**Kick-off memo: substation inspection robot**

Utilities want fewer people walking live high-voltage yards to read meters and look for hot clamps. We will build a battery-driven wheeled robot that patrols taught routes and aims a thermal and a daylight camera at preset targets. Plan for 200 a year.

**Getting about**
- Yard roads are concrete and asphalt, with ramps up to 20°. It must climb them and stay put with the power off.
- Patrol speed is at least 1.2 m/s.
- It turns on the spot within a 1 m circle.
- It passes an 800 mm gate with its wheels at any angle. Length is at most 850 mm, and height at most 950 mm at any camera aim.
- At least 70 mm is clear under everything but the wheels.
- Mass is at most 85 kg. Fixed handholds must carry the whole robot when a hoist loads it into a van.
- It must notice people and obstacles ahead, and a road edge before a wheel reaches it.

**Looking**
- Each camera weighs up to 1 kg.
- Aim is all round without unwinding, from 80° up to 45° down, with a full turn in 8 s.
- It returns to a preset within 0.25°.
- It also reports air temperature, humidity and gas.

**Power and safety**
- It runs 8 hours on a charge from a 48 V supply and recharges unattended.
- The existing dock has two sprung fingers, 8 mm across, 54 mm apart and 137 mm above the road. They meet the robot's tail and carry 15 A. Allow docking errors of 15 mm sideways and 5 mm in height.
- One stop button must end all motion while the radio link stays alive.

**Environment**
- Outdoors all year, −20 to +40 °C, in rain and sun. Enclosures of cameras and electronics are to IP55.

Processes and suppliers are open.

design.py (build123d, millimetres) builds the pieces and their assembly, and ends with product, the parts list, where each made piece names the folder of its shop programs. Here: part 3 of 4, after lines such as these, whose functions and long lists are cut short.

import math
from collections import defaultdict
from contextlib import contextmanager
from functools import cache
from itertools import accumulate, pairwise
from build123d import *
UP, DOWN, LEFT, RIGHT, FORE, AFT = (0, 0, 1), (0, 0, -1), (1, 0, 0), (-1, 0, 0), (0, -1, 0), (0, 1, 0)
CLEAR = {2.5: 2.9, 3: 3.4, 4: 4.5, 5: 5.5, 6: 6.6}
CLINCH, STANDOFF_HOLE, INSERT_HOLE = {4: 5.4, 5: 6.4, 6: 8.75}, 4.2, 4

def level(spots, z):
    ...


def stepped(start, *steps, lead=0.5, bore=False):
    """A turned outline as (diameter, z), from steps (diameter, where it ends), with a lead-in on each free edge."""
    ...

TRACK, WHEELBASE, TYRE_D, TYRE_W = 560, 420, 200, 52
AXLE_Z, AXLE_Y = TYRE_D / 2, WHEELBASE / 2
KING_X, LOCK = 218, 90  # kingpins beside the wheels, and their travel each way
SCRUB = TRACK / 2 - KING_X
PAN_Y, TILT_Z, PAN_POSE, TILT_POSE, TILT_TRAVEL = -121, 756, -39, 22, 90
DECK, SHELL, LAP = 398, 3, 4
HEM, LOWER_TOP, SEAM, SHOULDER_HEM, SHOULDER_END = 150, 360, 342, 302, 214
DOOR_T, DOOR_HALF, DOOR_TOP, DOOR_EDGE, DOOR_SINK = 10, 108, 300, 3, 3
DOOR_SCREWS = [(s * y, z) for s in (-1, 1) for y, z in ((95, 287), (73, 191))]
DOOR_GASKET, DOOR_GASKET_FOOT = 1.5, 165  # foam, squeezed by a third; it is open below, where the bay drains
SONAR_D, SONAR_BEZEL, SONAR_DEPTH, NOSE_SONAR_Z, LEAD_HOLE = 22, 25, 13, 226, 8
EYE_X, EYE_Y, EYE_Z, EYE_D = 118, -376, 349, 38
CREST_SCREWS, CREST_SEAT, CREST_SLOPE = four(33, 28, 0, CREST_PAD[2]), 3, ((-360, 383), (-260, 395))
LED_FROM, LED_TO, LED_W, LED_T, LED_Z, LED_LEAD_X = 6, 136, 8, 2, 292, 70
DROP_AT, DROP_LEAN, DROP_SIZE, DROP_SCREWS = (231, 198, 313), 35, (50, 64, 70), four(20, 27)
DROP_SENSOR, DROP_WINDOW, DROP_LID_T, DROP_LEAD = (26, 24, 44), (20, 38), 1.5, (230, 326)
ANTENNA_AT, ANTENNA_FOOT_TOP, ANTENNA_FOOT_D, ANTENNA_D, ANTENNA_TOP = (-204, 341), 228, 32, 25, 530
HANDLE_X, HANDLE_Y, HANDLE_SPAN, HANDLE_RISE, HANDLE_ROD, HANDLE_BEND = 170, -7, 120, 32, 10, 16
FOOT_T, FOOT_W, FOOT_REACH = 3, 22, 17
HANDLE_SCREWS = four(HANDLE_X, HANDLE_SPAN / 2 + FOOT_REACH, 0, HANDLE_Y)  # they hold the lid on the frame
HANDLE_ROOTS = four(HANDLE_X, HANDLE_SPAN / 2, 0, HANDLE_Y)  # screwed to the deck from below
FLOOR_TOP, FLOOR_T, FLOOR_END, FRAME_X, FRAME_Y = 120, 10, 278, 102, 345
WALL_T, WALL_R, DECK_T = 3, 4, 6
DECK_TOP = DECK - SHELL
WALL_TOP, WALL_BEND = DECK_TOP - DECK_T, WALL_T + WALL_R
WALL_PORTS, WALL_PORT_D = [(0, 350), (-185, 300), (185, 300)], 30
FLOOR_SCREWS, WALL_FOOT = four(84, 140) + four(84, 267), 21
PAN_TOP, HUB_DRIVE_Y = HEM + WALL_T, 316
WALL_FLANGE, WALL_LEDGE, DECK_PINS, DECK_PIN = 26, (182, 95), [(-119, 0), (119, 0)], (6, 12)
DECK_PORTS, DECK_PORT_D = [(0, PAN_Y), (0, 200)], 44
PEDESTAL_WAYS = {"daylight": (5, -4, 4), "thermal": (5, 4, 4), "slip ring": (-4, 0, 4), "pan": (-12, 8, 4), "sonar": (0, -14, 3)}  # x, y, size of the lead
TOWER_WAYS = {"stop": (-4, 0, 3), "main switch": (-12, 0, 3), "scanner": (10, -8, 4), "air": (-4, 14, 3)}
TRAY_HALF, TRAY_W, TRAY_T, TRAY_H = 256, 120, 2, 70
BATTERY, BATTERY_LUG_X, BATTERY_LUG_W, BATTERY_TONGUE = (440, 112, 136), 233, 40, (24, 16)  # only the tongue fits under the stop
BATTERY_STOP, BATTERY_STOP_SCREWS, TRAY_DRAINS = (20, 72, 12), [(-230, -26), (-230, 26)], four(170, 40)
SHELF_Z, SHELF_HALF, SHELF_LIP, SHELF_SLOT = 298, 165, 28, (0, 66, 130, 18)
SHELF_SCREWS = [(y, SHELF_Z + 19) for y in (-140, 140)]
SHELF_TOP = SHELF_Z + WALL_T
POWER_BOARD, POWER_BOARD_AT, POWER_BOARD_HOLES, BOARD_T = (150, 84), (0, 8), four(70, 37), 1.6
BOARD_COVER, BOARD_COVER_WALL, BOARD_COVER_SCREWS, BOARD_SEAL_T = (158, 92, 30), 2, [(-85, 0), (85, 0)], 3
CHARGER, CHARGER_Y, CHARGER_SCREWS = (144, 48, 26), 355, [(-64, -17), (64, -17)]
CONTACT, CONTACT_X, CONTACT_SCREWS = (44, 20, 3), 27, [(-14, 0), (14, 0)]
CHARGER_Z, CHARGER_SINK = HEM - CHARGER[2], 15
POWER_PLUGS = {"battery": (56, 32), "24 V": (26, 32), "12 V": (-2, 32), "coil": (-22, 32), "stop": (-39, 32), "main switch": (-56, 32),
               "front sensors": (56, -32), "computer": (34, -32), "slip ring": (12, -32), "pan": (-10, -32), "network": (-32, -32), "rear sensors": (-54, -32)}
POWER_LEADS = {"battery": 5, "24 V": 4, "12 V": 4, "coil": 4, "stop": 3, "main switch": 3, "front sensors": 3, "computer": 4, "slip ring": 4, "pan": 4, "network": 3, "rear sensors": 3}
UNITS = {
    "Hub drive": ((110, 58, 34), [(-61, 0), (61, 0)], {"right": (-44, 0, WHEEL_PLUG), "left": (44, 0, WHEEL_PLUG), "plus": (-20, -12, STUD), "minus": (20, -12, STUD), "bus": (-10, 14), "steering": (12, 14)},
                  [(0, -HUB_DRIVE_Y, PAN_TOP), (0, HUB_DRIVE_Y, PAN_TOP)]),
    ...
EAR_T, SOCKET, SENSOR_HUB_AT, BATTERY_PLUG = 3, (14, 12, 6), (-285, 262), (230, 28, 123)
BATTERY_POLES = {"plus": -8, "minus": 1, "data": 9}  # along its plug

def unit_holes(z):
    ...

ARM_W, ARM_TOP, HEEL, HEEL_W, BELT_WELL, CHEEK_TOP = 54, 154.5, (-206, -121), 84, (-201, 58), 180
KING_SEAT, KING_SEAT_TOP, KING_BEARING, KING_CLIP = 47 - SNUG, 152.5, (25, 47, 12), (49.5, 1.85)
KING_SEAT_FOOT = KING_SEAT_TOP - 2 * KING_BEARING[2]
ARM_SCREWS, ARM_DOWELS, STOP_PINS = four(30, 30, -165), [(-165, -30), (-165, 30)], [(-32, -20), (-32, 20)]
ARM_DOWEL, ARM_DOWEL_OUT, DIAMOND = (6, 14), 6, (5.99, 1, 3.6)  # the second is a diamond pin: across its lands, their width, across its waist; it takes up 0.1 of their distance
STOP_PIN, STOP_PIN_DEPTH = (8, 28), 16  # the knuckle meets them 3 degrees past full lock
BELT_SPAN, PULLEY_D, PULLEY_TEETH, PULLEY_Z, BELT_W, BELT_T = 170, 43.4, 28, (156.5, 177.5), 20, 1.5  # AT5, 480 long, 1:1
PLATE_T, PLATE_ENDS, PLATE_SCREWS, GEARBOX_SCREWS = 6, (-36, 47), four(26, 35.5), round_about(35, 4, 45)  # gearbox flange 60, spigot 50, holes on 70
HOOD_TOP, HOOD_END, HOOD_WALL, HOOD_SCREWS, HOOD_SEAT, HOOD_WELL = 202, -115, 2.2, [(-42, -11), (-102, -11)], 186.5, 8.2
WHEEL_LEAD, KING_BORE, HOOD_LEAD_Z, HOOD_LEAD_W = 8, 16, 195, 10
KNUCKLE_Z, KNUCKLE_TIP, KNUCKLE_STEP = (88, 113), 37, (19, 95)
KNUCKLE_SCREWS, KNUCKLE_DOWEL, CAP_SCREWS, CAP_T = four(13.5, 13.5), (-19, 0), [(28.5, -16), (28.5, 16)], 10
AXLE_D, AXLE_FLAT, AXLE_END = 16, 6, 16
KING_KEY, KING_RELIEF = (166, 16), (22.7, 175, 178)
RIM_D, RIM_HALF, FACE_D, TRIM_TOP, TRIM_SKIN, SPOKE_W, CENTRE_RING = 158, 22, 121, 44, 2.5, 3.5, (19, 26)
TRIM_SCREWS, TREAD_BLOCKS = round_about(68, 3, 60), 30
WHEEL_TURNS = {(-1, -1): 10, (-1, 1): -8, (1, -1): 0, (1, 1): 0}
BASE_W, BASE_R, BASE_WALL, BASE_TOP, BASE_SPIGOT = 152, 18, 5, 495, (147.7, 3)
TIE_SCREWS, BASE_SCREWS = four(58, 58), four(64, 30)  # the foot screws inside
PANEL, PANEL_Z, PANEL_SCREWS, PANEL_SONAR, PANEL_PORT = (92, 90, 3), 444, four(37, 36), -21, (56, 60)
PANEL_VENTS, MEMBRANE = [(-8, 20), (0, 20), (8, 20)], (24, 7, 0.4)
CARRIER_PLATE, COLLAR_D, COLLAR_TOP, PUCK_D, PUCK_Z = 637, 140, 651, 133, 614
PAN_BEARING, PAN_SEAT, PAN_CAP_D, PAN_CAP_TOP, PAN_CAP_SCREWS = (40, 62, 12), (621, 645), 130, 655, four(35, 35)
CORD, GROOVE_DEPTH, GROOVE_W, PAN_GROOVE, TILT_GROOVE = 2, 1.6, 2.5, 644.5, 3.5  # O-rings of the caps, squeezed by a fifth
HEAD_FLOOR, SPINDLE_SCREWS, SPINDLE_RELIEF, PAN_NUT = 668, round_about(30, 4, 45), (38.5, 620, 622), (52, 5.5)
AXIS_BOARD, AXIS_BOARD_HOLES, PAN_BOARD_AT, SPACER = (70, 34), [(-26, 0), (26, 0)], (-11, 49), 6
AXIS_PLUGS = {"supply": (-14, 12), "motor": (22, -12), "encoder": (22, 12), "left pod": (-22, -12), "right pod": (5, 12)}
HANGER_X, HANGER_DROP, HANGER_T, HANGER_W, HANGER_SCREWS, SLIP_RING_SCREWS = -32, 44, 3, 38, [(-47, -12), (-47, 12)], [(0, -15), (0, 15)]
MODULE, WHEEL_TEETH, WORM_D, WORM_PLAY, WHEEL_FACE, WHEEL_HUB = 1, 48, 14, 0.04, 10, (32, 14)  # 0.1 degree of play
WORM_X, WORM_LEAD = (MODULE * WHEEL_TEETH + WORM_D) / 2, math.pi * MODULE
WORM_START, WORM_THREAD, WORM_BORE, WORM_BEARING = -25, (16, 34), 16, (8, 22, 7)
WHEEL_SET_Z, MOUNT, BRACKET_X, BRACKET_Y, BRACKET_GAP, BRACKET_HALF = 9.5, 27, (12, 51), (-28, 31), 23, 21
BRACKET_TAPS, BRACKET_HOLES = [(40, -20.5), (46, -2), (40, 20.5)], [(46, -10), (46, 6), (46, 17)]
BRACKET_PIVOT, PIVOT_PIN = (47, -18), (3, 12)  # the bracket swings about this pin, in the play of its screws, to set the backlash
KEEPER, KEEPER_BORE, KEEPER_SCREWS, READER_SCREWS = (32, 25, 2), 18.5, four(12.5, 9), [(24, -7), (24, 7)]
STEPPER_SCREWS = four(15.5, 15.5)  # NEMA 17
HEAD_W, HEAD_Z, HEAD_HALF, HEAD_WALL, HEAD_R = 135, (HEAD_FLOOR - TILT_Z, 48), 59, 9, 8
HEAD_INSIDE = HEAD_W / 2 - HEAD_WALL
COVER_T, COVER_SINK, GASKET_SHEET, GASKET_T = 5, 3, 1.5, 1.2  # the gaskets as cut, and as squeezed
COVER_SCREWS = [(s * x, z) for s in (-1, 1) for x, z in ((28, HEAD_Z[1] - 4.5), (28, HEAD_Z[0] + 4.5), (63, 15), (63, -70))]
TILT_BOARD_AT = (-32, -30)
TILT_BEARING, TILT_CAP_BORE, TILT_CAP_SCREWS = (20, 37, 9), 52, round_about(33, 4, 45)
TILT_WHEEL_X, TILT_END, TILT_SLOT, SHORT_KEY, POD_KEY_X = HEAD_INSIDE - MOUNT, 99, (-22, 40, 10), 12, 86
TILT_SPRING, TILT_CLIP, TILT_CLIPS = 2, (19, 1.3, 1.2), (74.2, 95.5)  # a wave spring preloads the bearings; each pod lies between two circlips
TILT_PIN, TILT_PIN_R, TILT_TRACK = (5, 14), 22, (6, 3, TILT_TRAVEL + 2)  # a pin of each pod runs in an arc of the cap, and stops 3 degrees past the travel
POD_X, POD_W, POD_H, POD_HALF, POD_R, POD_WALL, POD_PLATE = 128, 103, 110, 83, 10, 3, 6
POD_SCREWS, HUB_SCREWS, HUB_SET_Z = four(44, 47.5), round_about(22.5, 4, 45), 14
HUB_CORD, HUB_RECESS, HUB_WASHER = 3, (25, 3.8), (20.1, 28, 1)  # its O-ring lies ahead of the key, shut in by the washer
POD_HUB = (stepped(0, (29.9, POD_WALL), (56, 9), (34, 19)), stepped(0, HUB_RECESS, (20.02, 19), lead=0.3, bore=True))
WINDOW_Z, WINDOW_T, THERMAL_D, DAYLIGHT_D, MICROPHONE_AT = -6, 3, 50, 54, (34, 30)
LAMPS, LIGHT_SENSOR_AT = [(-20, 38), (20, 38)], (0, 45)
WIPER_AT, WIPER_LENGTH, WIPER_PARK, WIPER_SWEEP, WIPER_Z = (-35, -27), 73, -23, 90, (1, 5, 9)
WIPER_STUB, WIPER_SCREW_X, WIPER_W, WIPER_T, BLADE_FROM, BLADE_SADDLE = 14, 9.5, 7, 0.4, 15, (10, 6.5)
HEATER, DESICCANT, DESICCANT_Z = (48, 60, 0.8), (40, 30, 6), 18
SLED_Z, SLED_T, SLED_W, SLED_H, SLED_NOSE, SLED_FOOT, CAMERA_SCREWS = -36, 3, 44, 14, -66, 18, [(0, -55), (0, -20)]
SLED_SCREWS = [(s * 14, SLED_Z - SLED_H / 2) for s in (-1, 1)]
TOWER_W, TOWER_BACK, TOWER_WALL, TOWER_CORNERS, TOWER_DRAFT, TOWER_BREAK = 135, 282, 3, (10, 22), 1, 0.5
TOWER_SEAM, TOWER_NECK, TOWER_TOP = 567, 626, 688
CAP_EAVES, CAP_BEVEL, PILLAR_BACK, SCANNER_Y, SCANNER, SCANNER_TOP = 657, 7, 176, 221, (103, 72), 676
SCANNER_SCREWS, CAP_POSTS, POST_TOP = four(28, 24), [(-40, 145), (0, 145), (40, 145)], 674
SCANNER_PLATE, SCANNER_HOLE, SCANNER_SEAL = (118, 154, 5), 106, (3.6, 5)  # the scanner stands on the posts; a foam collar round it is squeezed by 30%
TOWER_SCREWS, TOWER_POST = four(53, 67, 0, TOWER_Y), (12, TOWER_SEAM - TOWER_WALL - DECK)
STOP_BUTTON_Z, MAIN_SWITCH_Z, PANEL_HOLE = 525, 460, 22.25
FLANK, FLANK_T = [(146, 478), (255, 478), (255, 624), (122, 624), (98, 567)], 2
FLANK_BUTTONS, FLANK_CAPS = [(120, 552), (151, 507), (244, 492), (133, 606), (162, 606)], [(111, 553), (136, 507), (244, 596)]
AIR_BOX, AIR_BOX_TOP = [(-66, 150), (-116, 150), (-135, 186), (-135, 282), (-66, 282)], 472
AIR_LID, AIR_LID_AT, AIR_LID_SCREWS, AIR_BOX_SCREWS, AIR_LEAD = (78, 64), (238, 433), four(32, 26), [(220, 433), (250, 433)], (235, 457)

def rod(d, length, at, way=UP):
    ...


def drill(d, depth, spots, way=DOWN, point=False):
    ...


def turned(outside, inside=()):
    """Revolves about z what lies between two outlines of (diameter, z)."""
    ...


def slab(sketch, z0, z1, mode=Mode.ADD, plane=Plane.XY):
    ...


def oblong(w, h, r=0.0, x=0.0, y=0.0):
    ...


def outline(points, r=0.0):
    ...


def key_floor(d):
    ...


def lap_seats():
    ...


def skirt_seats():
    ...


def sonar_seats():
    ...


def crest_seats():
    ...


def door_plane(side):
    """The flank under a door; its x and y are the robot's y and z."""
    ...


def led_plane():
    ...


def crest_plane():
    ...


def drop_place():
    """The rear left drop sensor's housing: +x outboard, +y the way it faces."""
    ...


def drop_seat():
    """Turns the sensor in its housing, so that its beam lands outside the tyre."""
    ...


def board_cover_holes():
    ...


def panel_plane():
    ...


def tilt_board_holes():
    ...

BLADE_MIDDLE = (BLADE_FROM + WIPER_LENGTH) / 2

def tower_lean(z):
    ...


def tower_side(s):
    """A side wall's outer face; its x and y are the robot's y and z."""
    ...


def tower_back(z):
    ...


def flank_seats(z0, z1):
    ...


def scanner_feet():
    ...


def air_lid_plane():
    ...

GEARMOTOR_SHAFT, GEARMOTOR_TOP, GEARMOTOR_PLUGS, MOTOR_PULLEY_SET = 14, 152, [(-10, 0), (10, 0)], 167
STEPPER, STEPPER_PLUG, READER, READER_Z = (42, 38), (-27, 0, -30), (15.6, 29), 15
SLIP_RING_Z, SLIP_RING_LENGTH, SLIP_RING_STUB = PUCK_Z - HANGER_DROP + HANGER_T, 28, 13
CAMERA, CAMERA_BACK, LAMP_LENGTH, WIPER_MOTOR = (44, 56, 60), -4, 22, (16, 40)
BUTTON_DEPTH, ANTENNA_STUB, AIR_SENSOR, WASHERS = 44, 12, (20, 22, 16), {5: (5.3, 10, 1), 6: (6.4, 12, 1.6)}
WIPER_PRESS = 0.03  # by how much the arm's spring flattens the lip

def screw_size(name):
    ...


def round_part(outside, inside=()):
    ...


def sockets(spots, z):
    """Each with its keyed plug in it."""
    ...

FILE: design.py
def make_tyre():
    r, half, rim = TYRE_D / 2, TYRE_W / 2, RIM_D / 2
    with BuildPart() as p:
        with BuildSketch(Plane.XZ) as s:
            Polygon((rim, -half), (r, -half), (r, half), (rim + 2.5, half), (rim + 2.5, RIM_HALF), (rim, RIM_HALF), align=None)
            fillet(s.vertices().group_by(Axis.X)[-1], 13)
            with Locations((r, -6.5), (r, 6.5)):
                Rectangle(6, 3, mode=Mode.SUBTRACT)
        revolve(axis=Axis.Z)
        for first, z0, z1 in ((0, 6.5, half), (180 / TREAD_BLOCKS, -half, -6.5)):
            with BuildSketch(mode=Mode.PRIVATE) as grooves, PolarLocations(r, TREAD_BLOCKS, first):
                Rectangle(15, 4)
            slab(grooves.sketch, z0, z1, Mode.SUBTRACT)
    return p.part


def make_unit(name):
    (w, length, h), holes, plugs, _ = UNITS[name]
    with BuildPart() as p:
        slab(oblong(w, length, 3), 0, h)
        for x, y in holes:
            slab(oblong(14, 12, 3, x - math.copysign(1, x), y) if abs(x) > w / 2 else oblong(12, 14, 3, x, y - math.copysign(1, y)), 0, EAR_T)
        sockets(plugs.values(), h)
        drill(CLEAR[4], EAR_T, level(holes, EAR_T))
    return p.part


def make_battery():
    length, w, h = BATTERY
    x, y, top = BATTERY_PLUG
    with BuildPart() as p:
        slab(oblong(length, w, 6), 0, h)
        slab(oblong(40, BATTERY_LUG_W, 6, BATTERY_LUG_X - 10), 0, EAR_T)
        slab(oblong(2 * BATTERY_TONGUE[1], BATTERY_TONGUE[0], 8, -length / 2), 0, EAR_T)
        slab(oblong(24, 28, 3, x - 2, y), top - 30, top)
        slab(oblong(80, 38, 10, 0, h / 2 - 8), length / 2 - 24, length / 2 - 4, Mode.SUBTRACT, Plane.YZ)  # a grip, with a lip for the fingers
        slab(oblong(80, 24, 10, 0, h / 2 - 15), length / 2 - 4, length / 2, Mode.SUBTRACT, Plane.YZ)
        drill(CLEAR[6], EAR_T, [(BATTERY_LUG_X, 0, EAR_T)])
    return p.part


def make_ultrasonic_sensor():
    return round_part([(SONAR_D - 1, -SONAR_DEPTH), (SONAR_D - 0.1, 0.5 - SONAR_DEPTH), (SONAR_D - 0.1, 0), (SONAR_BEZEL, 0), (SONAR_BEZEL, 1), (SONAR_BEZEL - 3, 2), (17, 2), (16, 1.4)])


def make_drop_sensor():
    """In the frame of its housing."""
    w, length, h = DROP_SENSOR
    x, face = (DROP_SIZE[0] - w) / 2, DROP_SIZE[1] / 2
    with BuildPart() as p:
        slab(oblong(length, h, 2, face - 3 - length / 2), x - w / 2, x + w / 2, plane=Plane.YZ)
        slab(oblong(*DROP_WINDOW, 2, x), -face, 3 - face, plane=Plane.XZ)
    return p.part


def make_led_strip():
    with BuildPart() as p:
        slab(oblong(LED_TO - LED_FROM, LED_W), 0.1, LED_T)
    return p.part


def make_antenna_socket():
    """Type N."""
    return round_part([(15.9, -ANTENNA_STUB), (15.9, 0), (16, 0), (16, ANTENNA_STUB - 1), (14, ANTENNA_STUB)])


def make_antenna():
    top = ANTENNA_TOP - ANTENNA_FOOT_TOP
    return round_part([(ANTENNA_D, 0), (ANTENNA_D, top - 2), (ANTENNA_D - 4, top)], [(16, 0), (16, ANTENNA_STUB + 1)])


def make_scanner():
    d, h = SCANNER
    with BuildPart() as p:
        turned([(d, -h), (d, 18 - h), (d - 2, 19 - h), (d - 2, -16), (d, -15), (d, 0)])
        sockets([(0, -20)], -h - SOCKET[2])
        drill(4, 8, level(SCANNER_SCREWS, -h), UP)
    return p.part


def make_stop_button():
    return round_part([(21, -BUTTON_DEPTH), (21, -14), (22, -14), (22, 0), (30, 0), (30, 6), (20, 8), (20, 14), (40, 16), (40, 22), (32, 27), (16, 29)])


def make_main_switch():
    with BuildPart() as p:
        turned([(21, -BUTTON_DEPTH), (21, -14), (22, -14), (22, 0), (30, 0), (30, 6), (26, 8)])
        slab(oblong(6, 26, 2), 8, 20)
    return p.part


def make_air_sensor():
    spots = [(y - AIR_LEAD[0], 0) for y, _ in AIR_BOX_SCREWS]
    with BuildPart() as p:
        slab(oblong(*AIR_SENSOR[:2], 2), 0, AIR_SENSOR[2])
        slab(oblong(2 * spots[1][0] + 8, 8, 3), 0, 2)
        drill(3.2, 2, level(spots, 2))
    return p.part


def make_stepper_case():
    """NEMA 17."""
    w, length = STEPPER
    with BuildPart() as p:
        slab(oblong(w, w), -length, 0)
        chamfer(p.edges().filter_by(Axis.Z), 4)
        add(rod(22, 2, (0, 0, 0)))
        slab(oblong(14, 9, 1, 0, STEPPER_PLUG[2]), STEPPER_PLUG[0], -w / 2, plane=Plane.YZ)
        drill(5.1, 22.1, [(0, 0, 2)])
        drill(3, 4.5, level(STEPPER_SCREWS, 0))
    return p.part


def flatted_shaft(d, z0, z1, flat_from):
    with BuildPart() as p:
        turned(stepped(z0, (d, z1), lead=0.3))
        slab(oblong(d, d, 0, d - 0.5), flat_from, z1, Mode.SUBTRACT)
    return p.part


def make_stepper_rotor():
    return flatted_shaft(5, -20, 18, 4)


def make_encoder_ring():
    return round_part([(30, WHEEL_HUB[1]), (30, MOUNT - 2), (25, MOUNT - 1), (25, MOUNT)], [(20, WHEEL_HUB[1]), (20, MOUNT)])


def make_read_head():
    with BuildPart() as p:
        slab(oblong(READER[1] - READER[0], 22, 1, sum(READER) / 2), READER_Z, BRACKET_HALF)
        drill(3, BRACKET_HALF - READER_Z, level(READER_SCREWS, BRACKET_HALF))
    return p.part


def make_slip_ring_stator():
    with BuildPart() as p:
        turned([(21, -SLIP_RING_LENGTH), (22, 0.5 - SLIP_RING_LENGTH), (22, 0), (38, 0), (38, 3)])
        drill(12.1, 23.1, [(0, 0, 3)])
        drill(CLEAR[3], 3, level(SLIP_RING_SCREWS, 3))
    return p.part


def make_slip_ring_rotor():
    return round_part(stepped(-20, (11.9, SLIP_RING_STUB)))


def make_camera(lens):
    """In the frame of its pod."""
    w, length, h = CAMERA
    with BuildPart() as p:
        slab(oblong(w, length, 3, 0, CAMERA_BACK - length / 2), SLED_Z, SLED_Z + h)
        add(rod(lens, POD_HALF - 1 + CAMERA_BACK - length, (0, CAMERA_BACK - length, WINDOW_Z), FORE))
        drill(lens - 6, 1.5, [(0, 1 - POD_HALF, WINDOW_Z)], AFT)
        slab(oblong(12, 10, 0, 0, CAMERA_BACK + 5), -6, 6)
        sockets([(0, CAMERA_BACK - 10)], SLED_Z + h)
        drill(3, 6, level(CAMERA_SCREWS, SLED_Z), UP)
    return p.part


def make_window(d):
    return round_part([(d, 0), (d, WINDOW_T)])


def make_lamp():
    return round_part([(10, -LAMP_LENGTH), (10, 0), (15, 0), (15, 1.5), (12, 2), (6, 0.6)])


def make_light_sensor():
    return round_part([(8, -LAMP_LENGTH), (8, 0), (11, 0), (11, 1.5), (7, 2.5)])


def make_microphone():
    return round_part([(3.9, -10), (3.9, 0)])


def make_wiper_motor_case():
    d, length = WIPER_MOTOR
    with BuildPart() as p:
        turned([(d, -POD_PLATE - length), (d, -POD_PLATE), (10, -POD_PLATE), (10, 0)])
        drill(4.1, 12.1, [(0, 0, 0)])
    return p.part


def make_wiper_motor_output():
    return flatted_shaft(4, -12, WIPER_Z[2] + 1.5, 2)


def make_wiper_blade():
    """A lip that folds over on its neck, under a stiff back with a saddle in the middle."""
    half = [(0.2, -WIPER_PRESS), (0.9, 1.8), (0.25, 1.8), (0.25, 2.6), (WIPER_W / 2, 2.6), (WIPER_W / 2, 5.5)]
    with BuildPart() as p:
        slab(outline(half + [(-y, z) for y, z in half[::-1]]), BLADE_FROM, WIPER_LENGTH, plane=Plane.YZ)
        slab(oblong(BLADE_SADDLE[0], WIPER_W, 0, BLADE_MIDDLE), 5, BLADE_SADDLE[1])
    return p.part


# Layout. Placing a piece also lists the step that fits it, so these functions read as the order of assembly.

places, bodies, benches, joins = defaultdict(list), defaultdict(list), [[]], []
joints, couples, drives, cables = [], [], [], []
HERE = [(0, 0, 0)]


def xyz(v):
    return [round(c, 4) + 0.0 for c in v]


class Site:
    """A frame on the robot, and the body that moves with it."""

    def __init__(self, at, body):
        self.at, self.body = at, body

    def __call__(self, at=Location(), body=None):
        return Site(self.at * (at.location if isinstance(at, Plane) else at), body or self.body)

    def point(self, p=(0, 0, 0)):
        return (self.at * Pos(Vector(p))).position

    def way(self, v=UP):
        return xyz(self.point(v) - self.point())

    def run(self, *points):
        return [(self.body, self.point(p)) for p in points]

    def place(self, piece, spot=(0, 0, 0), facing=UP):
        places[piece].append(self.at * (Pos(Vector(spot)) if facing == UP else Plane(spot, z_dir=facing).location))
        bodies[self.body].append(name := f"{piece}-{len(places[piece])}")
        return name

    def put(self, piece, spots=HERE, facing=UP, way=None, travel=40, path=None, **held):
        """Fits copies whose +z lies along `facing`; held names the join and the other copy."""
        names = [self.place(piece, spot, facing) for spot in spots]
        joins.extend([name, other, kind] for kind, other in held.items() for name in names)
        benches[-1].append({"put": names, **({"path": [self.way(move) for move in path]} if path else {"from": self.way(way or facing), "travel": travel})})
        return names[0]

    def screw(self, name, spots, facing=UP):
        return self.put(name, spots, facing, travel=screw_size(name)[2] + 2)

    def clip(self, piece, spot):
        """A circlip is opened with pliers and let into its groove."""
        benches[-1].append({"put": [self.place(piece, spot)], "in_place": "opened"})

    def unit(self, piece, moving, site, way=UP, travel=40):
        """A bought unit: its fixed part here, its moving part on another site."""
        names = [self.place(piece), site.place(moving)]
        benches[-1].append({"put": names, "from": self.way(way), "travel": travel})
        return names

    def bearing(self, name, spot, body, way, pressed_in=None):
        outer, _ = self(Pos(spot)).unit(f"{name} bearing outer ring", f"{name} bearing inner ring", self(Pos(spot), body), way)
        joins.extend([[outer, pressed_in, "press"]] if pressed_in else [])

    def hinge(self, name, moves, axis=UP, at=(0, 0, 0), **more):
        joints.append({"name": name, "type": "hinge", "on": self.body, "moves": moves, "at": xyz(self.point(at)), "axis": self.way(axis), **more})

    @contextmanager
    def bench(self, name, way, travel):
        """What is put inside is built aside, then fitted as one."""
        benches.append([])
        yield
        steps = benches.pop()
        benches[-1] += [{"group": name, "steps": steps}, {"put": [f"@{name}"], "from": self.way(way), "travel": travel}]


ROBOT = Site(Location(), "frame")
HALVES = {1: ROBOT, -1: ROBOT(Rot(0, 0, 180))}
CORNERS = {f"{end} {side}": (s, e) for end, e in (("front", -1), ("rear", 1)) for side, s in (("right", -1), ("left", 1))}
PEDESTAL = ROBOT(Pos(0, PAN_Y, 0))
SPINDLE_SITE = PEDESTAL(Rot(0, 0, PAN_POSE), "head")
HEAD = SPINDLE_SITE(Pos(0, 0, TILT_Z))
PODS = HEAD(Rot(-TILT_POSE, 0, 0), "pods")
PAN_DRIVE, TILT_DRIVE = PEDESTAL(Pos(0, 0, PUCK_Z - MOUNT)), HEAD(Plane((TILT_WHEEL_X, 0, 0), AFT, LEFT))
PAN_BOARD = PEDESTAL(Plane((*PAN_BOARD_AT, PUCK_Z - SPACER), LEFT, DOWN))
TILT_BOARD = HEAD(Plane((TILT_BOARD_AT[0], HEAD_HALF + GASKET_T + COVER_T - 12, TILT_BOARD_AT[1]), UP, FORE))
POWER = ROBOT(Pos(*POWER_BOARD_AT, SHELF_Z + 10))
AIR_SITE = ROBOT(Plane((AIR_BOX[0][0] - 3, AIR_LEAD[0], AIR_BOX_SCREWS[0][1]), FORE, RIGHT))


def corner(name):
    s, e = CORNERS[name]
    return HALVES[s](Pos(KING_X, s * e * AXLE_Y, 0))


def gearmotor(name):
    return corner(name)(Pos(-BELT_SPAN, 0, CHEEK_TOP + PLATE_T))


def sensor_hub(s):
    return HALVES[s](Plane((FRAME_X - WALL_T, *SENSOR_HUB_AT), AFT, RIGHT))


def drop_site(s, e):
    """Housing a lies rear left and front right; housing b is its mirror image."""
    mirrored = Location((-DROP_AT[0], *DROP_AT[1:]), (-DROP_LEAN, 0, 0)) * Rot(0, 180, 0)
    return HALVES[e](drop_place() if s == e else mirrored)

def pod_face(s, e=-1):
    """The inner face of a pod's front plate, or of its back."""
    return PODS(Plane((s * POD_X, e * (POD_HALF + GASKET_T), 0), (-e, 0, 0), (0, e, 0)))


def fit_gasket(face, piece):
    face.put(piece, [(0, 0, -(GASKET_T + GASKET_SHEET) / 2)])


def fit_wheel(name):
    leg = corner(name)(body=f"{name} knuckle")
    axle = leg(Plane((SCRUB, 0, AXLE_Z), AFT, LEFT))
    wheel = axle(Rot(0, 0, WHEEL_TURNS[CORNERS[name]]), f"{name} wheel")
    with axle.bench(f"{name} hub", UP, 90):
        parts = axle.unit("Hub stator", "Hub rotor", wheel)
        wheel.put("Tyre", travel=70, glue=parts[1])  # moulded on by the motor's maker
        wheel.put("Wheel trim")
        wheel.screw("Cap screw M4x50", level(TRIM_SCREWS, -RIM_HALF), DOWN)  # in place of three of the motor's case screws
    under = AXLE_Z - AXLE_FLAT - CAP_T
    leg.put("Axle cap", [(0, 0, under)], way=DOWN, travel=15)
    leg.screw("Cap screw M6x25", level(CAP_SCREWS, under), DOWN)
    axle.hinge(f"{name} wheel", wheel.body)
    drives.append({"joint": f"{name} wheel", "by": parts, "rated": 8, "peak": 16, "speed": 860, "brake": True})


def fit_corner(name):
    site, motor = corner(name), gearmotor(name)
    leg, drive = site(body=f"{name} knuckle"), site(Pos(-BELT_SPAN, 0, 0), f"{name} pulley")
    with site.bench(f"{name} corner", UP, 260):
        arm = site.put("Steering arm")
        site.put("Stop pin", level(STOP_PINS, FLOOR_TOP + STOP_PIN_DEPTH - STOP_PIN[1]), way=DOWN, press=arm)
        for piece, at in zip(("Arm dowel", "Diamond pin"), ARM_DOWELS):
            site.put(piece, [(*at, FLOOR_TOP - ARM_DOWEL_OUT)], way=DOWN, press=arm)  # the press's nose holds the diamond's lands along the arm
        for k in (1, 0):
            site.bearing("Kingpin", (0, 0, KING_SEAT_FOOT + k * KING_BEARING[2]), leg.body, DOWN, arm)
        site.put("Bore circlip", [(0, 0, KING_SEAT_FOOT)], way=DOWN)
        site.put("Kingpin seal", [(0, 0, FLOOR_TOP)], way=DOWN, press=arm)
        with site.bench(f"{name} leg", DOWN, 90):
            knuckle = leg.put("Knuckle")
            leg.put("Knuckle dowel", [(*KNUCKLE_DOWEL, KNUCKLE_Z[1] - 5)], press=knuckle)
            leg.put("Kingpin")
            leg.screw("Cap screw M5x30", level(KNUCKLE_SCREWS, KNUCKLE_Z[0]), DOWN)
        leg.put("Kingpin key", [(key_floor(KING_BEARING[0]), 0, KING_KEY[0])], way=LEFT)
        pulley = leg.put("Kingpin pulley")
        leg.put("Lock nut", [(0, 0, PULLEY_Z[1])])
        belt = site.put("Steering belt")
        with site.bench(f"{name} gearmotor", UP, 50):
            site.put("Motor plate", [(-BELT_SPAN, 0, CHEEK_TOP)])
            parts = motor.unit("Gearmotor case", "Gearmotor output", motor(body=drive.body), travel=45)
            motor.screw("Cap screw M5x12", level(GEARBOX_SCREWS, 6))
            small = drive.put("Motor pulley", way=DOWN)
            drive.screw("Set screw M5x12", [(-GEARMOTOR_SHAFT / 2 - 12, 0, MOTOR_PULLEY_SET)], RIGHT)
        motor.put("Washer M5", level(PLATE_SCREWS, 0))
        motor.screw("Cap screw M5x16", level(PLATE_SCREWS, WASHERS[5][2]))
        fit_wheel(name)
        site.put("Belt hood", travel=55)  # on the finished robot it lifts 46, and comes out over the tyre
        site.screw("Cap screw M4x40", level(HOOD_SCREWS, HOOD_SEAT))
    site.screw("Cap screw M6x20", level(ARM_SCREWS, FLOOR_TOP - FLOOR_T), DOWN)
    site.hinge(f"{name} steering", leg.body, range=[-LOCK, LOCK])
    motor.hinge(f"{name} gearmotor", drive.body)
    couples.append({"follows": f"{name} gearmotor", "drive": f"{name} steering", "between": [small, pulley], "belt": belt})
    drives.append({"joint": f"{name} steering", "by": parts, "rated": 15, "peak": 18, "speed": 120, "brake": True})


def fit_units(z, screw):
    for name, (_, holes, _, spots) in UNITS.items():
        for site in (ROBOT(Pos(at)) for at in spots if at[2] == z):
            site.put(name)
            site.screw(screw, level(holes, EAR_T))


def fit_weldment():
    tray = ROBOT.put("Battery tray")
    for s, half in HALVES.items():
        with half.bench(f"{'left' if s > 0 else 'right'} wall", LEFT, 200):
            wall = half.put("Side wall", weld=tray)
            half.put("Clinch nut M6", level([at for at in FLOOR_SCREWS if at[0] > 0], FLOOR_TOP + WALL_T), travel=10, press=wall)
            sensor_hub(s).put("Clinch nut M4", level(UNITS["Sensor hub"][1], -WALL_T), DOWN, travel=10, press=wall)
            half.put("Clinch nut M6", [(s * x, s * y, WALL_TOP - WALL_T) for x, y in HANDLE_SCREWS if s * x > 0], DOWN, travel=10, press=wall)
            for seat in skirt_seats()[2:]:
                half(seat).put("Clinch nut M6", [(0, 0, -SHELL - WALL_T)], DOWN, travel=10, press=wall)
        for piece, e in (("Arch liner a", 1), ("Arch liner b", -1)):
            half.put(piece, [(0, e * AXLE_Y, AXLE_Z)], way=LEFT, travel=60, weld=wall)
    for s, half in HALVES.items():
        with half.bench(f"{'rear' if s > 0 else 'front'} pan", DOWN, 50):
            pan = half.put("End pan", weld="Side wall-1")
            joins.append([pan, "Side wall-2", "weld"])
            half.put("Clinch nut M4", level([at for at in unit_holes(PAN_TOP) if at[1] > 0], HEM), DOWN, travel=10, press=pan)
            if s > 0:
                half.put("Clinch nut M5", [(x, CHARGER_Y + y, PAN_TOP) for x, y in CHARGER_SCREWS], travel=10, press=pan)
    ROBOT.put("Clinch nut M6", [(BATTERY_LUG_X, 0, HEM)], DOWN, press=tray)
    ROBOT.put("Clinch nut M5", level(BATTERY_STOP_SCREWS, HEM), DOWN, press=tray)
    ROBOT.put("Battery stop", [(0, 0, HEM + TRAY_T)])
    ROBOT.screw("Cap screw M5x16", level(BATTERY_STOP_SCREWS, HEM + TRAY_T + BATTERY_STOP[2]))


def fit_chassis():
    """The floor with its four corners comes off downward, after eight screws."""
    ROBOT.put("Floor plate")
    for name in CORNERS:
        fit_corner(name)
    fit_units(FLOOR_TOP, "Cap screw M4x10")
    with ROBOT.bench("weldment", UP, 300):
        fit_weldment()
    ROBOT.screw("Cap screw M6x20", level(FLOOR_SCREWS, FLOOR_TOP - FLOOR_T), DOWN)
    for half in HALVES.values():
        half.put("Grommet", [(FRAME_X - WALL_T, *at) for at in WALL_PORTS], LEFT, travel=20)
    fit_units(PAN_TOP, "Cap screw M4x8")
    block = ROBOT(Pos(0, CHARGER_Y, CHARGER_Z))
    block.put("Charging block", way=DOWN)
    block.screw("Cap screw M5x16", level(CHARGER_SCREWS, CHARGER_SINK), DOWN)
    for s in (-1, 1):
        contact = block(Plane((s * CONTACT_X, CHARGER[1] / 2, CHARGER[2] / 2), RIGHT, AFT))
        contact.put("Charging contact")
        contact.screw("Countersunk screw M3x12", level(CONTACT_SCREWS, CONTACT[2]))
        sensor_hub(s).put("Sensor hub", way=FORE, travel=90)
        sensor_hub(s).screw("Cap screw M4x8", level(UNITS["Sensor hub"][1], EAR_T))
    with ROBOT.bench("shelf", UP, 110):
        shelf = ROBOT.put("Shelf")
        ROBOT.put("Clinch nut M4", level(unit_holes(SHELF_TOP) + board_cover_holes(), SHELF_Z), DOWN, travel=10, press=shelf)
        for half in HALVES.values():
            half.put("Clinch nut M4", [(FRAME_X - 2 * WALL_T, *at) for at in SHELF_SCREWS], RIGHT, travel=10, press=shelf)
        ROBOT.put("Edge strip", [(0, 0, SHELF_Z)], travel=15)
        POWER.put("Standoff M3x10", level(POWER_BOARD_HOLES, -10), way=DOWN, press=shelf)
        POWER.put("Power board")
        POWER.screw("Button screw M3x6", level(POWER_BOARD_HOLES, BOARD_T))
        cover = ROBOT(Pos(*POWER_BOARD_AT, SHELF_TOP))
        cover.put("Board seal", [(0, 0, BOARD_COVER[2])], glue=cover.put("Board cover"))
        cover.screw("Cap screw M4x35", level(BOARD_COVER_SCREWS, BOARD_COVER[2]))
        fit_units(SHELF_TOP, "Cap screw M4x8")
    for half in HALVES.values():
        half.screw("Cap screw M4x8", [(FRAME_X, *at) for at in SHELF_SCREWS], LEFT)


def fit_lower_shell():
    with ROBOT.bench("lower shell", UP, 270):
        lower = ROBOT.put("Lower shell")
        for seat in lap_seats():
            ROBOT(seat).put("Rivet nut", [(0, 0, -LAP)], travel=15, crimp=lower)
        for s in (-1, 1):
            ROBOT(door_plane(s)).put("Rivet nut", level(DOOR_SCREWS, 0), travel=15, crimp=lower)
        for seat in skirt_seats():
            ROBOT(seat).put("Shell sleeve", [(0, 0, -SHELL)], glue=lower)
        for seat in sonar_seats():
            ROBOT(seat).put("Ultrasonic sensor", glue=lower)
        for piece, s in (("Light lens left", 1), ("Light lens right", -1)):
            ROBOT(led_plane()).put("LED strip", [(s * (LED_FROM + LED_TO) / 2, 0, 0)], glue=lower)
            ROBOT.put(piece, way=FORE, travel=90, glue=lower)
        ROBOT.put("Antenna socket", [(*ANTENNA_AT, ANTENNA_FOOT_TOP)], glue=ROBOT.put("Antenna foot", travel=220, glue=lower))
    for seat in skirt_seats():
        ROBOT(seat).put("Washer M6")
        ROBOT(seat).screw("Button screw M6x12", [(0, 0, WASHERS[6][2])])


def fit_inserts(piece, seats):
    for seat in seats:
        ROBOT(seat).put("Insert", travel=10, press=piece)  # melted in


def fit_top_shell():
    ROBOT.put("Deck pin", level(DECK_PINS, DECK_TOP - DECK_PIN[1]), way=DOWN, press=ROBOT.put("Deck plate"))
    top = ROBOT.put("Top shell", travel=120)
    ROBOT.put("Shell sleeve", level(HANDLE_SCREWS + HANDLE_ROOTS + TOWER_SCREWS, DECK_TOP), glue=top)
    for piece, port in zip(("Pedestal grommet", "Tower grommet"), DECK_PORTS):
        ROBOT.put(piece, [(*port, WALL_TOP)], travel=20)
    for s in (-1, 1):
        boss = ROBOT.put("Eye boss", [((s - 1) * EYE_X, 0, 0)], way=FORE, glue=top)
        ROBOT.put("Ultrasonic sensor", [(s * EYE_X, EYE_Y, EYE_Z)], FORE, glue=boss)
    fit_inserts(top, crest_seats())
    boss = ROBOT.put("Crest boss", glue=top)
    for seat in crest_seats():
        ROBOT(seat).screw("Button screw M3x6", [(0, 0, CREST_SEAT)])
    ROBOT(crest_plane()).put("Ultrasonic sensor", glue=boss)
    for s, e in CORNERS.values():
        housing, site = HALVES[e].put("Drop housing a" if s == e else "Drop housing b", way=AFT, travel=90, glue=top), drop_site(s, e)
        site(drop_seat()).put("Drop sensor", path=[(0, -4, 0), (40, 0, 0)], glue=housing)
        lid = site(Plane.YZ.offset(DROP_SIZE[0] / 2))
        lid.put("Drop lid")
        lid.screw("Tapping screw 2.2x9.5", level(DROP_SCREWS, DROP_LID_T))
    for s in (-1, 1):
        handle = ROBOT(Pos(s * HANDLE_X, HANDLE_Y, DECK))
        with handle.bench(f"handle {'left' if s > 0 else 'right'}", UP, 40):
            bow = handle.put("Handle", [(0, 0, FOOT_T)])
            for turn in (0, 180):
                handle(Rot(0, 0, turn)).put("Handle foot", [(0, HANDLE_SPAN / 2, 0)], way=DOWN, weld=bow)
    ROBOT.screw("Countersunk screw M5x20", level(HANDLE_ROOTS, WALL_TOP), DOWN)


def fit_tower():
    ROBOT.put("Tower post", level(TOWER_SCREWS, DECK))
    ROBOT.screw("Button screw M6x20", level(TOWER_SCREWS, WALL_TOP), DOWN)
    with ROBOT.bench("tower base", UP, 175):
        air_seats = [Plane((tower_lean(z + INSERT_HOLE / 2) - TOWER_W / 2, y, z), z_dir=RIGHT) for y, z in AIR_BOX_SCREWS]
        base = ROBOT.put("Tower base")
        fit_inserts(base, flank_seats(DECK, TOWER_SEAM) + air_seats)
        ROBOT.put("Shell sleeve", level(TOWER_SCREWS, TOWER_SEAM - TOWER_WALL), glue=base)
        ROBOT.put("Grommet", level(DECK_PORTS[1:], TOWER_SEAM - TOWER_WALL), travel=20)
        for piece, z in (("Stop button", STOP_BUTTON_Z), ("Main switch", MAIN_SWITCH_Z)):
            back = ROBOT(tower_back(z))
            back.put(piece, travel=BUTTON_DEPTH + 5)
            back.put("Panel nut", [(0, 0, -TOWER_WALL)], DOWN, travel=BUTTON_DEPTH)
        ROBOT.put("Air box", way=RIGHT)
        AIR_SITE.put("Air sensor", travel=80)
        ROBOT.screw("Button screw M3x8", [(AIR_BOX[0][0] - 5, *at) for at in AIR_BOX_SCREWS], RIGHT)
        ROBOT(air_lid_plane()).put("Air lid")
        ROBOT(air_lid_plane()).screw("Tapping screw 2.2x9.5", level(AIR_LID_SCREWS, FLANK_T))
    plate_top = TOWER_SEAM + SCANNER_PLATE[2]
    with ROBOT.bench("scanner", UP, 40):
        scanner = ROBOT.put("Laser scanner", [(0, SCANNER_Y, SCANNER_TOP)])
        ROBOT.put("Scanner seal", [(0, SCANNER_Y, TOWER_NECK - TOWER_WALL)], travel=60, glue=scanner)
        ROBOT.put("Scanner leg", level(scanner_feet(), plate_top), way=DOWN, travel=10)
        ROBOT.put("Scanner plate", [(0, 0, TOWER_SEAM)], way=DOWN)
        ROBOT.screw("Countersunk screw M4x12", level(scanner_feet(), TOWER_SEAM), DOWN)
    ROBOT.screw("Cap screw M6x16", level(TOWER_SCREWS, plate_top))
    with ROBOT.bench("tower top", UP, 115):
        ROBOT.put("Tower cap")
        fit_inserts(ROBOT.put("Tower head", way=DOWN, travel=70), flank_seats(TOWER_SEAM, TOWER_NECK))
        ROBOT.screw("Tapping screw 2.9x13", level(CAP_POSTS, POST_TOP - TOWER_WALL), DOWN)
    for s in (-1, 1):
        side = ROBOT(tower_side(s))
        side.put("Tower flank", [(0, 0, min(s, 0) * FLANK_T)], way=(0, 0, s))
        side.screw("Button screw M3x6", level(FLANK_BUTTONS, s * FLANK_T), (0, 0, s))
        side.screw("Cap screw M3x6", level(FLANK_CAPS, s * FLANK_T), (0, 0, s))


def fit_worm_drive(name, site, wheel, turned_by, ratio):
    """turned_by: how far the wheel stands from where a gap faces the worm."""
    case, span = site(Plane((WORM_X, BRACKET_Y[0], 0), LEFT, AFT)), BRACKET_Y[1] - BRACKET_Y[0]
    rotor = case(Rot(0, 0, 180 - WHEEL_TEETH * turned_by), f"{name} worm")
    with site.bench(f"{name} drive", LEFT, 70):
        bracket = site.put("Worm bracket")
        case.bearing("Worm", (0, 0, span - WORM_BEARING[2]), rotor.body, UP, bracket)
        case.put("Bearing keeper", [(0, 0, span)])
        case.screw("Button screw M3x8", level(KEEPER_SCREWS, span + KEEPER[2]))
        worm = rotor.put("Worm", [(0, 0, WORM_START - BRACKET_Y[0])], way=DOWN, travel=70)
        rotor.put("Worm nut", [(0, 0, span)])
        parts = case.unit("Stepper case", "Stepper rotor", rotor, DOWN, 25)
        case.put("Cap screw M3x8", level(STEPPER_SCREWS, -BRACKET_Y[0] - BRACKET_GAP), path=[(0, 0, 10), (50, 0, 0)])
        rotor.screw("Set screw M3x3", [(5, 0, WORM_START - BRACKET_Y[0] + 6)], LEFT)
        site.put("Read head", way=RIGHT)
        site.screw("Countersunk screw M3x12", level(READER_SCREWS, MOUNT))
    case.hinge(f"{name} worm", rotor.body)
    couples.append({"follows": f"{name} worm", "drive": name, "ratio": ratio, "between": [worm, wheel]})
    drives.append({"joint": name, "by": parts, "rated": 4, "peak": 7, "speed": 60 if name == "pan" else 30})


def fit_worm_wheel(site, way):
    """On a shaft whose key lies on the site's +x."""
    site.put("Shaft key", [(key_floor(20), 0, 4)], way=LEFT, travel=20)
    wheel = site.put("Worm wheel", way=way, travel=90)
    site.screw("Set screw M5x6", [(-WHEEL_HUB[0] / 2, 0, WHEEL_SET_Z)], RIGHT)
    return wheel


def fit_pod(s):
    pod, front, back = PODS(Pos(s * POD_X, 0, 0)), pod_face(s), pod_face(s, 1)
    hub = PODS(Plane((s * (POD_X - POD_W / 2), 0, 0), FORE, (s, 0, 0)))
    side, outside = "left" if s > 0 else "right", front(Pos(0, 0, POD_PLATE))
    hub.clip("Shaft circlip", (0, 0, -HUB_WASHER[2]))
    hub.put("Hub washer", [(0, 0, -HUB_WASHER[2])])
    hub.put("Hub O-ring", [(0, 0, HUB_RECESS[1] / 2)])
    hub.put("Shaft key", [(key_floor(20), 0, POD_KEY_X - POD_X + POD_W / 2)], way=LEFT, travel=80)
    with hub.bench(f"{side} pod", UP, 40):
        pod(Rot(0, 90 - 90 * s, 0)).put("Pod tube")
        flange = hub.put("Pod hub", path=[(0, 0, 5), (120, 0, 0)])
        hub.screw("Button screw M4x8", level(HUB_SCREWS, 0), DOWN)
        hub.put("Tilt pin", [(0, TILT_PIN_R, 8.5 - TILT_PIN[1])], way=DOWN, press=flange)
    hub.clip("Shaft circlip", (0, 0, POD_HUB[0][-1][1] + TILT_CLIP[2]))
    hub.screw("Set screw M5x6", [(-16, 0, HUB_SET_Z)], RIGHT)
    for face in (back, front):
        fit_gasket(face, "Pod gasket")
    with back.bench(f"{side} camera", UP, 180):
        pod.put("Camera sled")
        pod.put("Daylight camera" if s > 0 else "Thermal camera")
        pod.screw("Button screw M3x8", level(CAMERA_SCREWS, SLED_Z - SLED_T), DOWN)
        back.put("Desiccant", [(0, DESICCANT_Z, 0)], DOWN, travel=20, glue=back.put("Pod back"))
        back.screw("Button screw M4x16", level(SLED_SCREWS, POD_PLATE))
    with front.bench(f"{side} face", UP, 60):
        plate = front.put("Daylight plate" if s > 0 else "Thermal plate")
        outside.put("Daylight window" if s > 0 else "Thermal window", [(0, WINDOW_Z, -WINDOW_T)], glue=plate)
        front.put("Window heater", [(0, WINDOW_Z, 0)], DOWN, glue=plate)
        if s < 0:
            outside.put("Microphone", level([MICROPHONE_AT], -1), way=DOWN, glue=plate)
        else:
            outside.put("Lamp", level(LAMPS, 0), glue=plate)  # both are screwed in, on sealant
            outside.put("Light sensor", level([LIGHT_SENSOR_AT], 0), glue=plate)
            pivot = outside(Pos(WIPER_AT))
            arm = pivot(Rot(0, 0, WIPER_PARK), "wiper")
            parts = pivot.unit("Wiper motor case", "Wiper motor output", arm(Rot(0, 0, 180)), DOWN, 25)
            arm.put("Wiper hub", travel=20)
            arm.screw("Set screw M3x3", [(-4.5, 0, WIPER_Z[1])], RIGHT)
            with arm.bench("wiper", UP, 20):
                arm.put("Wiper blade", way=DOWN, glue=arm.put("Wiper arm"))
            arm.screw("Button screw M3x6", [(WIPER_SCREW_X, 0, WIPER_Z[2] + WIPER_T)])
            pivot.hinge("wiper", "wiper", range=[0, WIPER_SWEEP])
            drives.append({"joint": "wiper", "by": parts, "rated": 0.2, "peak": 0.4, "speed": 180})
    for face in (back, front):
        face.screw("Button screw M4x16", level(POD_SCREWS, POD_PLATE))


def fit_tilt():
    shaft = PODS(Plane((0, 0, 0), FORE, LEFT))
    with shaft.bench("tilt shaft", UP, 170):
        name, seat = shaft.put("Tilt shaft"), shaft(Pos(0, 0, TILT_WHEEL_X))
        wheel = fit_worm_wheel(seat, UP)
        seat.put("Encoder ring", travel=60, glue=name)
    shaft.put("Tilt spring", [(0, 0, -HEAD_INSIDE)], way=DOWN, travel=50)
    for s in (-1, 1):
        side = HEAD(Plane((s * HEAD_INSIDE, 0, 0), FORE, (s, 0, 0)))
        with side.bench(f"tilt cap {'left' if s > 0 else 'right'}", UP, 45):
            cap = side.put("Tilt cap")
            side.bearing("Tilt", (0, 0, 0), "pods", DOWN, cap)
            side.put("Tilt seal", [(0, 0, 10)], press=cap)
            side.put("Tilt O-ring", [(0, 0, TILT_GROOVE + GROOVE_W / 2)], way=DOWN, travel=10)
        side.screw("Countersunk screw M4x12", level(TILT_CAP_SCREWS, 15))
    HEAD.hinge("tilt", "pods", RIGHT, range=[-TILT_TRAVEL - TILT_POSE, TILT_TRAVEL - TILT_POSE])
    fit_worm_drive("tilt", TILT_DRIVE, wheel, 180 - TILT_POSE, WHEEL_TEETH)
    TILT_DRIVE.put("Pivot pin", [(*BRACKET_PIVOT, MOUNT + HEAD_WALL - PIVOT_PIN[1])], travel=15, press="Head housing-1")
    HEAD.screw("Button screw M4x16", [(HEAD_W / 2, *at) for at in BRACKET_TAPS], LEFT)
    for s in (-1, 1):
        fit_pod(s)
    for piece, e in (("Head front cover", -1), ("Head rear cover", 1)):
        face = HEAD(Plane((0, e * (HEAD_HALF + GASKET_T), 0), (-e, 0, 0), (0, e, 0)))
        fit_gasket(face, "Head gasket")
        if e < 0:
            face.put(piece)
        else:
            with face.bench("rear cover", UP, 50):
                face.put("Standoff M3x12", level(tilt_board_holes(), COVER_T - 12), press=face.put(piece))
                TILT_BOARD.put("Axis board")
                TILT_BOARD.screw("Button screw M3x6", level(AXIS_BOARD_HOLES, BOARD_T))
        face.screw("Button screw M4x12", level(COVER_SCREWS, COVER_T - COVER_SINK))


def fit_pan():
    site, seat = PEDESTAL, PAN_DRIVE(Rot(0, 0, PAN_POSE), "head")
    HEAD.put("Head housing")
    spindle = SPINDLE_SITE.put("Pan spindle", way=DOWN)
    SPINDLE_SITE.screw("Button screw M5x12", level(SPINDLE_SCREWS, HEAD_FLOOR - 5), DOWN)
    with site.bench("carrier", DOWN, 90):
        carrier = site.put("Pan carrier")
        for k in (0, 1):
            site.bearing("Pan", (0, 0, PAN_SEAT[0] + k * PAN_BEARING[2]), "head", UP)  # back to back; the cap clamps the outer rings, the nut preloads the inner
        with site.bench("pan cap", UP, 20):
            site.put("Pan seal", [(0, 0, PAN_CAP_TOP - 6)], press=site.put("Pan cap"))
            site.put("Pan O-ring", [(0, 0, PAN_GROOVE + GROOVE_W / 2)], way=DOWN, travel=10)
        site.screw("Cap screw M4x35", level(PAN_CAP_SCREWS, PUCK_Z), DOWN)
    SPINDLE_SITE.put("Pan nut", [(0, 0, PAN_SEAT[0])], DOWN, travel=45)
    seat.put("Encoder ring", way=DOWN, glue=spindle)
    fit_worm_drive("pan", PAN_DRIVE, fit_worm_wheel(seat, DOWN), PAN_POSE, -WHEEL_TEETH)
    PAN_DRIVE.put("Pivot pin", [(*BRACKET_PIVOT, BRACKET_HALF)], way=DOWN, travel=60, press=carrier)
    PAN_DRIVE.screw("Cap screw M4x16", level(BRACKET_HOLES, BRACKET_HALF), DOWN)
    with site.bench("slip ring", DOWN, 60):
        ring_site = site(Pos(0, 0, SLIP_RING_Z))
        site.put("Slip ring hanger")
        parts = ring_site.unit("Slip ring stator", "Slip ring rotor", ring_site(body="head"))
        ring_site.screw("Button screw M3x6", level(SLIP_RING_SCREWS, 3))
    joins.append([parts[1], spindle, "glue"])  # with silicone, so that it pulls off
    site.screw("Cap screw M4x10", level(HANGER_SCREWS, PUCK_Z - HANGER_T), DOWN)
    PAN_BOARD.put("Board spacer", level(AXIS_BOARD_HOLES, -SPACER))
    PAN_BOARD.put("Axis board", path=[(0, 0, 2.5), (0, -40, 0)])
    PAN_BOARD.screw("Cap screw M3x16", level(AXIS_BOARD_HOLES, BOARD_T))
    site.hinge("pan", "head")


def fit_pedestal():
    site, panel = PEDESTAL, PEDESTAL(panel_plane())
    ROBOT.put("Pedestal seal", [(0, 0, DECK_TOP)], travel=110, glue=site.put("Pedestal base"))
    site.screw("Cap screw M6x110", level(BASE_SCREWS, BASE_TOP + BASE_SPIGOT[1]))
    with panel.bench("panel", UP, 40):
        plate = panel.put("Pedestal panel")
        panel.put("Ultrasonic sensor", [(0, PANEL_SONAR, PANEL[2])], glue=plate)
        panel.put("Vent membrane", [(*PANEL_VENTS[1], -MEMBRANE[2])], way=DOWN, glue=plate)
    panel.screw("Button screw M4x8", level(PANEL_SCREWS, PANEL[2]))
    site.put("Pedestal sleeve")
    with site.bench("pan unit", UP, 110):
        fit_pan()
    site.screw("Cap screw M6x150", level(TIE_SCREWS, CARRIER_PLATE))


def fit_lid():
    """Deck, top shell, head and tower lift off as one, by the handles, after the four screws in their feet and those of the lap. Two pins line the deck up."""
    with ROBOT.bench("lid", UP, 150):
        fit_top_shell()
        fit_pedestal()
        fit_tilt()
        fit_tower()
    for x, y in HANDLE_SCREWS:
        ROBOT.put("Cap screw M6x20", [(x, y, DECK + FOOT_T)], path=[(0, 0, 50), (x, 0, 0)])
    for seat in lap_seats():
        ROBOT(seat).screw("Button screw M4x12", HERE)


def fit_battery():
    ROBOT.put("Battery", [(0, 0, HEM + TRAY_T)], way=LEFT, travel=530)
    ROBOT.put("Cap screw M6x10", [(BATTERY_LUG_X, 0, HEM + TRAY_T + EAR_T)], path=[(0, 0, 15), (60, 0, 0)])
    for s in (-1, 1):
        door = ROBOT(door_plane(s).offset(LAP - SHELL))
        with door.bench(f"door {'left' if s > 0 else 'right'}", UP, 40):
            door.put("Door gasket", [(0, 0, -DOOR_GASKET)], way=DOWN, glue=door.put("Side door"))
        door.screw("Button screw M4x16", level(DOOR_SCREWS, DOOR_T - DOOR_SINK))

# Harness

PLUG_HEIGHT, BEND, CORE = 12, 3.05, 7  # of a plug on a board; bend radius in cable diameters; one silicone core of 10 mm2
UNDER_DECK, UNDER_PORTS, SHELF_GAP, WHEEL_LOOP = WALL_TOP - 8, WALL_TOP - 16, -SHELF_HALF - 8, (82, 322)
SLOT_Y = SHELF_SLOT[1]
# The leads into the tilt shaft hang in bights, which pay out as its slot turns upward: straight out of the plug, the corners of the supply's bight, that of the Ethernet lead's
TILT_BIGHTS = {"left pod": (18, [(-30, -16, -62), (-40, 40, -66)], (-26, -26, -44)), "right pod": (48, [(-10, -4, -34), (-6, 18, -34)], (-28, -30, -48))}


def lead(d, *runs, finish="black rubber"):
    """A cable along straight runs, bent at each corner. A run is a list of (body, point), or a point on the frame."""
    corners = [corner for run in runs for corner in (run if isinstance(run, list) else ROBOT.run(run))]
    ways = [(b - a).normalized() for (_, a), (_, b) in zip(corners, corners[1:])]
    through = [(*corners[0], ways[0])]
    for (body, p), u, v in zip(corners[1:], ways, ways[1:]):
        back = BEND * d * math.tan(math.radians(u.get_angle(v) / 2))
        through += [(body, p - u * back, u), (body, p + v * back, v)]
    through.append((*corners[-1], ways[-1]))
    cables.append({"d": d, "finish": finish, "through": [[body, xyz(p), xyz(way)] for body, p, way in through]})


def plug(unit, socket, copy=0):
    size, _, spots, at = UNITS[unit]
    x, y, *kind = spots[socket]
    return Vector(at[copy]) + Vector(x, y, size[2] + (kind or [SOCKET])[0][-1])


def power_plug(name):
    return POWER.point((*POWER_PLUGS[name], PLUG_HEIGHT))


def axis_plug(board, name, out):
    """From a plug of an axis board, straight out."""
    return board.run((*AXIS_PLUGS[name], PLUG_HEIGHT - 3), (*AXIS_PLUGS[name], PLUG_HEIGHT - 3 + out))


def rise(start, z):
    return ROBOT.run(start, (Vector(start).X, Vector(start).Y, z))


def fall(z, end):
    return rise(end, z)[::-1]


def hub_port(s, k, out):
    """Into a socket of a sensor hub."""
    size, _, spots, _ = UNITS["Sensor hub"]
    x, y, (_, high) = spots[k]
    return sensor_hub(s).run((x, y, size[2] + high + out), (x, y, size[2] + high))


def from_board(name, z, *runs):
    lead(POWER_LEADS[name], rise(power_plug(name), z), *runs)


def through(port, way, z):
    """In line with a lead's hole in the pedestal's grommet (port 0) or the tower's."""
    x, y, _ = (PEDESTAL_WAYS, TOWER_WAYS)[port][way]
    return (DECK_PORTS[port][0] + x, DECK_PORTS[port][1] + y, z)


def from_battery(pole, y, z):
    """Up from the pack's plug and through the wall's middle port."""
    return rise(Vector(BATTERY_PLUG) + Vector(0, BATTERY_POLES[pole], HEM + TRAY_T), z) + ROBOT.run((140, y, z))

def lay_power():
    red, lane = "red rubber", WALL_PORTS[0][1] + 3
    lead(CORE, from_battery("plus", 4, lane), (74, 4, lane), fall(370, plug("Fuse block", "battery plus")), finish=red)
    lead(CORE, from_battery("minus", -4, lane), (64, -4, lane), fall(370, plug("Fuse block", "battery minus")))
    lead(CORE, rise(plug("Fuse block", "drives"), 374), fall(374, plug("Contactor", "supply")), finish=red)
    lead(CORE, rise(plug("Contactor", "front"), 378), (-74, -150, 378), fall(366, plug("Hub drive", "plus", 0)), finish=red)
    lead(CORE, rise(plug("Fuse block", "front minus"), 382), (74, -150, 382), fall(366, plug("Hub drive", "minus", 0)))
    lead(CORE, rise(plug("Contactor", "rear"), 378), fall(372, plug("Hub drive", "plus", 1)), finish=red)
    lead(CORE, rise(plug("Fuse block", "rear minus"), 372), fall(372, plug("Hub drive", "minus", 1)))
    from_board("battery", 358, (44, 90, 381), fall(381, plug("Fuse block", "board")))
    from_board("coil", 358, fall(358, plug("Contactor", "coil")))
    for s, volts, pole, z in ((1, "24 V", "plus", 366), (-1, "12 V", "minus", 356)):
        end, contact = plug(f"Converter {volts}", "board"), (s * CONTACT_X, CHARGER_Y - 3, CHARGER_Z + CHARGER[2] / 2)
        from_board(volts, 348, (end.X, SLOT_Y, 348), (end.X, SLOT_Y, 240), fall(190, end))
        lead(4, rise(plug("Fuse block", pole), z), (s * 11, SLOT_Y, z), (s * 11, SLOT_Y, 212), (s * 11, HUB_DRIVE_Y + 10, 212), fall(200, contact), (contact[0], CHARGER_Y + CHARGER[1] / 2, contact[2]),
             finish="red rubber" if s > 0 else "black rubber")
    for name, (s, e) in CORNERS.items():
        site, end = corner(name), plug("Hub drive", name.split()[1], e > 0)
        (x, z), side = WHEEL_LOOP, (KING_BORE - WHEEL_LEAD) / 2 - 0.4
        lead(WHEEL_LEAD, site(body=f"{name} knuckle").run((AXLE_END + 6, 0, AXLE_Z), (-side, 0, AXLE_Z)), site.run((side, 0, HOOD_LEAD_Z), (x - KING_X, 0, HOOD_LEAD_Z)), (s * x, e * AXLE_Y, z), fall(z, end))
    for k, end in enumerate(("front", "rear")):
        left, right = ([gearmotor(f"{end} {side}").point((*at, GEARMOTOR_TOP + SOCKET[2])) for at in GEARMOTOR_PLUGS] for side in ("left", "right"))
        lead(5, rise(plug("Hub drive", "steering", k), 364), fall(364, left[1]))
        lead(5, rise(left[0], 362), fall(362, right[0]))
    from_board("computer", 362, fall(362, plug("Computer", "supply")))
